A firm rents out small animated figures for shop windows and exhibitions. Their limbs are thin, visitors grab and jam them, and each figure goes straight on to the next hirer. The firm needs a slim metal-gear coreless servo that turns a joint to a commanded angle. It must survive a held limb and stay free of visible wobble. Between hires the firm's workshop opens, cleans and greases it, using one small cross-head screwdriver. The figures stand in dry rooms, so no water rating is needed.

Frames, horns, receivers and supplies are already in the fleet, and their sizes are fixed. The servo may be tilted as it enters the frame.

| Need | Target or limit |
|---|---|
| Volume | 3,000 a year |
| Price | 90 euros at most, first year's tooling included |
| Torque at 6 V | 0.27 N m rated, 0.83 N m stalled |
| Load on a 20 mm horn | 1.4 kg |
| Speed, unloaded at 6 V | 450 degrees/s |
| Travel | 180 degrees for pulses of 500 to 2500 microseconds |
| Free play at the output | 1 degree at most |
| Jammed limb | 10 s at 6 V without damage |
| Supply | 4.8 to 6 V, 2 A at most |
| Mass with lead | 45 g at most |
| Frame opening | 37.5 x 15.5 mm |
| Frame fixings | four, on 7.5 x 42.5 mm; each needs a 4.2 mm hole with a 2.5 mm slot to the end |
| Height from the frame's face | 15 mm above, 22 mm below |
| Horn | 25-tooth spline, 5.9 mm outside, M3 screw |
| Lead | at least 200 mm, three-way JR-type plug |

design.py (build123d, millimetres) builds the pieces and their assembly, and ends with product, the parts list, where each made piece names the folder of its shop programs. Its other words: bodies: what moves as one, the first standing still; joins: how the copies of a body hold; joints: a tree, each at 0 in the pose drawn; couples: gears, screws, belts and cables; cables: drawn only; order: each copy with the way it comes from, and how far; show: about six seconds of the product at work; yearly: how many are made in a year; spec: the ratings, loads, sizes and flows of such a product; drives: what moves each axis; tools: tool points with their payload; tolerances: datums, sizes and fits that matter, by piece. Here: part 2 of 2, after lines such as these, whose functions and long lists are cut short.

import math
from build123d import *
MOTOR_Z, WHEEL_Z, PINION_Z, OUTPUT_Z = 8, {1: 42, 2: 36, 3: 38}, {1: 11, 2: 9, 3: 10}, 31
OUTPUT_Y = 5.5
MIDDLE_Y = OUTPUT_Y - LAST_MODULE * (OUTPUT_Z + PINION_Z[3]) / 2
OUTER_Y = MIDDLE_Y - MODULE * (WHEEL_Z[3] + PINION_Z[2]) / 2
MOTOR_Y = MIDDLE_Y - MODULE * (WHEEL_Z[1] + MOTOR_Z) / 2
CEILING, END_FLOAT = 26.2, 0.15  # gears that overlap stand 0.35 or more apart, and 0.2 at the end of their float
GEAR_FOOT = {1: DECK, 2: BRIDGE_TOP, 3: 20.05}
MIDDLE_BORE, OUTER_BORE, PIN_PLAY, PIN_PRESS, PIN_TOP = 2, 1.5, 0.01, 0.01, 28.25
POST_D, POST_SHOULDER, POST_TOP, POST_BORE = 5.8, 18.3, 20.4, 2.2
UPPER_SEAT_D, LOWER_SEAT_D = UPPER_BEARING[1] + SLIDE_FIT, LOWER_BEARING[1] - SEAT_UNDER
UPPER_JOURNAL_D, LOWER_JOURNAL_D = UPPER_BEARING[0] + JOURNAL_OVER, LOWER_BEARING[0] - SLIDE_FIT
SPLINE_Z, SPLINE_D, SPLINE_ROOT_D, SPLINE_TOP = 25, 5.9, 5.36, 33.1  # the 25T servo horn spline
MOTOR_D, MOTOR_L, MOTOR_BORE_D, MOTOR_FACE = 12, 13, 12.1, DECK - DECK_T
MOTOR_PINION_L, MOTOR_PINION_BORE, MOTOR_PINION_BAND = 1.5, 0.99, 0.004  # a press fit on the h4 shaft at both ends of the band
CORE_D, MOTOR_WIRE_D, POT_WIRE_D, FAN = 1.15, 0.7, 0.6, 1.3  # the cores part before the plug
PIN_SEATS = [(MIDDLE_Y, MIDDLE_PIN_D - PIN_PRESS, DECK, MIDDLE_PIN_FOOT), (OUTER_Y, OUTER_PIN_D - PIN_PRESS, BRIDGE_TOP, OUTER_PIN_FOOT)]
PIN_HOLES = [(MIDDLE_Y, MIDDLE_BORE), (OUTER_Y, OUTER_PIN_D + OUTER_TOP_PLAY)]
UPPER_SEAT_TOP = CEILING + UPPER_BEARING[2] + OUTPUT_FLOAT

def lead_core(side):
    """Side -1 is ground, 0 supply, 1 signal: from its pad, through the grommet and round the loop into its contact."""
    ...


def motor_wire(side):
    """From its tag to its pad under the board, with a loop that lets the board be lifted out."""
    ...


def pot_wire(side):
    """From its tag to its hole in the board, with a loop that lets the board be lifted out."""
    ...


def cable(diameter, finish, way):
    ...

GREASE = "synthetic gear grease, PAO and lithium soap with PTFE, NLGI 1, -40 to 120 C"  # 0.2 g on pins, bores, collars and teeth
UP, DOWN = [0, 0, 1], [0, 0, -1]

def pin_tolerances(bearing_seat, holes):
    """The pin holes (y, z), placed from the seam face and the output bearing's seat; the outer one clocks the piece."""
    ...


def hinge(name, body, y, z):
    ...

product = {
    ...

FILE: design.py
    "joins": [
        ["First wheel-1", "First pinion-1", "press"],
        ["Second wheel-1", "Second pinion-1", "press"],
        ["Third wheel-1", "Third pinion-1", "press"],
        ["Motor pinion-1", "Motor rotor-1", "press"],
        ["Middle pin-1", "Middle case-1", "press"],
        ["Outer pin-1", "Middle case-1", "press"],
        ["Upper bearing inner ring-1", "Output gear-1", "press"],
        ["Lower bearing outer ring-1", "Output gear-1", "press"],
        ["Sensor coupling-1", "Output gear-1", "press"],
        ["Potentiometer shaft-1", "Sensor coupling-1", "press"],
        ["Control board-1", "Middle case-1", "glue"],  # a dab of silicone, which peels off
        ["Insulator-1", "Bottom cover-1", "glue"],  # self-adhesive film
    ],
    "joints": [
        {**hinge("output", "output", OUTPUT_Y, CEILING), "range": [-90, 90]},
        hinge("third gear", "third gear", MIDDLE_Y, GEAR_FOOT[3]),
        hinge("second gear", "second gear", OUTER_Y, GEAR_FOOT[2]),
        hinge("first gear", "first gear", MIDDLE_Y, GEAR_FOOT[1]),
        hinge("rotor", "rotor", MOTOR_Y, MOTOR_FACE),
    ],
    "couples": [
        {"follows": "third gear", "drive": "output", "ratio": -OUTPUT_Z / PINION_Z[3], "between": ["Third pinion-1", "Output gear-1"]},
        {"follows": "second gear", "drive": "third gear", "ratio": -WHEEL_Z[3] / PINION_Z[2], "between": ["Second pinion-1", "Third wheel-1"]},
        {"follows": "first gear", "drive": "second gear", "ratio": -WHEEL_Z[2] / PINION_Z[1], "between": ["First pinion-1", "Second wheel-1"]},
        {"follows": "rotor", "drive": "first gear", "ratio": -WHEEL_Z[1] / MOTOR_Z, "between": ["Motor pinion-1", "First wheel-1"]},
    ],
    # Stalled at 6 V through winding, bridge, shunt and wires (3.9 + 0.06 + 0.05 + 0.09 ohm): 1.46 A x 3.15 mNm/A x 224.9 x 0.8 = 0.83 Nm.
    # The 0.8 is that of four meshes and three journals in grease, at a friction of 0.08. Unloaded at 0.1 A: 16950 rpm / 224.9 = 75 rpm.
    "drives": [{"joint": "output", "by": ["Motor stator-1", "Motor rotor-1"], "rated": 0.27, "peak": 0.83, "speed": 450, "brake": False}],
    "tools": [{"on": "Output gear-1", "at": [0, OUTPUT_Y, SPLINE_TOP], "payload_kg": 1.4}],
    # Supply: 4.8 to 6 V from the host, 0.1 to 0.2 A running and 1.46 A stalled, by the red and brown cores (26 AWG) to J1; cutting it stops the servo.
    # Logic rail: 3.3 V, 6 mA, from regulator U2, for controller U1 and the potentiometer.
    # Command: pulses of 500 to 2500 microseconds, by the orange core to J1 and U1, which takes its program at TP1, under the cover.
    # Motor: H-bridge Q1 to Q4 (5 A or more; four gate lines, interlocked by Q5 and Q6; drives and brakes alike both ways), by two 28 AWG wires from J2.
    # Stall: U1 reads the motor's current at shunt R3 and cuts it back to 0.65 A after about 2 s of stall, or sooner if the winding is warm.
    # Reversal: U1 brakes a fast motor before it drives it backward, so the current stays at about that of a stall.
    # Sense: the motor's marked tag goes by the red wire to J2.2, so that forward (J2.1 high) turns rotor and output counterclockwise from above.
    # That runs the wiper toward the track's counterclockwise tag, which goes by the red wire to 3.3 V at RV1.1.
    # Potentiometer: three 32 AWG wires from RV1's pads, its wiper to U1's converter; R5 pulls a wiper that has left its track to 0 V, and U1 creeps back.
    "cables": [
        cable(CORE_D, "#8f4a22 plastic", lead_core(-1)),
        cable(CORE_D, "#c0161c plastic", lead_core(0)),
        cable(CORE_D, "#f2a007 plastic", lead_core(1)),
        cable(MOTOR_WIRE_D, "black plastic", motor_wire(-1)),
        cable(MOTOR_WIRE_D, "red plastic", motor_wire(1)),
        cable(POT_WIRE_D, "red plastic", pot_wire(-1)),
        cable(POT_WIRE_D, "white plastic", pot_wire(0)),
        cable(POT_WIRE_D, "black plastic", pot_wire(1)),
    ],
    # Each compound gear's bore is lapped to size, H6, once its wheel is pressed on.
    "order": [
        {"put": ["Middle case-1"]},
        {"put": ["Outer pin-1"], "from": UP, "travel": 10},  # pressed home while the boss is empty, its roof on an anvil that stands in the motor's pilot
        {"group": "gear 1", "steps": [{"put": ["First pinion-1"]}, {"put": ["First wheel-1"], "from": DOWN, "travel": 5}]},
        {"put": ["@gear 1"], "from": [1, 0, 0], "travel": 16, "grease": GREASE},
        {"put": ["Middle pin-1"], "from": UP, "travel": 10, "grease": GREASE},  # pressed home, so that the case can be turned over
        {"group": "motor", "steps": [{"put": ["Motor stator-1", "Motor rotor-1"]}, {"put": ["Motor pinion-1"], "from": UP, "travel": 5}]},  # the shaft stands on an anvil
        {"put": ["@motor"], "from": DOWN, "travel": 18},  # its tags, in line with its tapped holes, lie across the case, the marked one at +x
        {"put": ["Short screw-1", "Short screw-2"], "from": UP, "travel": 16},
        {"put": ["Potentiometer-1", "Potentiometer shaft-1"], "from": DOWN, "travel": 22},  # with its wires soldered on, and its flats set square to the case
        {"put": ["Short screw-3", "Short screw-4"], "from": DOWN, "travel": 16},
        {"group": "gear 2", "steps": [{"put": ["Second pinion-1"]}, {"put": ["Second wheel-1"], "from": DOWN, "travel": 6}]},
        {"put": ["@gear 2"], "from": UP, "travel": 12, "grease": GREASE},
        {"put": ["Shim-1"], "from": UP, "travel": 12},
        {"group": "output", "steps": [
            {"put": ["Output gear-1"]},
            {"put": ["Sensor coupling-1"], "from": DOWN, "travel": 7},
            {"put": ["Lower bearing outer ring-1", "Lower bearing inner ring-1"], "from": DOWN, "travel": 5},
            {"put": ["Upper bearing inner ring-1", "Upper bearing outer ring-1"], "from": UP, "travel": 9},
            {"group": "gear 3", "steps": [{"put": ["Third pinion-1"]}, {"put": ["Third wheel-1"], "from": UP, "travel": 5}]},
            {"put": ["@gear 3"], "from": [0, -1, 0], "travel": 8}]},
        {"put": ["@output"], "from": UP, "travel": 14, "grease": GREASE},  # both gears in one pair of jaws, meshed; the pin leads by 6 before post and flats enter
        {"put": ["Top case-1"], "from": UP, "travel": 20},
        {"put": ["Control board-1"], "from": DOWN, "travel": 8},  # programmed, and soldered to lead, motor and sensor while it lies beside the case
        {"put": ["Grommet-1"], "from": DOWN, "travel": 8},
        {"put": ["Plug housing-1", "Socket contact-1", "Socket contact-2", "Socket contact-3"], "from": UP, "travel": 10},
        {"group": "cover", "steps": [{"put": ["Bottom cover-1"]}, {"put": ["Insulator-1"], "from": UP, "travel": 6}]},
        {"put": ["@cover"], "from": DOWN, "travel": 8},
        {"put": [f"Case screw-{k}" for k in (1, 2, 3, 4)], "from": DOWN, "travel": 24},
    ],
    "show": [
        {"move": {"output": 90}, "seconds": 1.5},
        {"move": {"output": -90}, "seconds": 2.5},
        {"move": {"output": 45}, "seconds": 1.2},
        {"move": {"output": 0}, "seconds": 0.8},
    ],
    # Each piece's two pin holes are finished by one cutter, in the set-up that cuts its seam face, its bearing seat and the faces on which the lips locate.
    "tolerances": {
        "Top case": pin_tolerances([UPPER_SEAT_D / 2, OUTPUT_Y, (CEILING + UPPER_SEAT_TOP) / 2], [(y, (CEILING + PIN_TOP) / 2) for y, _ in PIN_HOLES]),
        "Middle case": pin_tolerances([LOWER_JOURNAL_D / 2, OUTPUT_Y, (POST_SHOULDER + POST_TOP) / 2], [(y, (mouth + foot) / 2) for y, _, mouth, foot in PIN_SEATS]),
        "Motor pinion": {"general": "ISO 2768-mK", "features": [{"at": [0, 0, MOTOR_PINION_L / 2], "size": [0, MOTOR_PINION_BAND], "ra": 0.4}]},
    },
    "spec": {"grams": 35.2, "volts": 6, "watts": 8.8, "loads": [{"joint": "output", "newton_metres": 0.83}]},
}
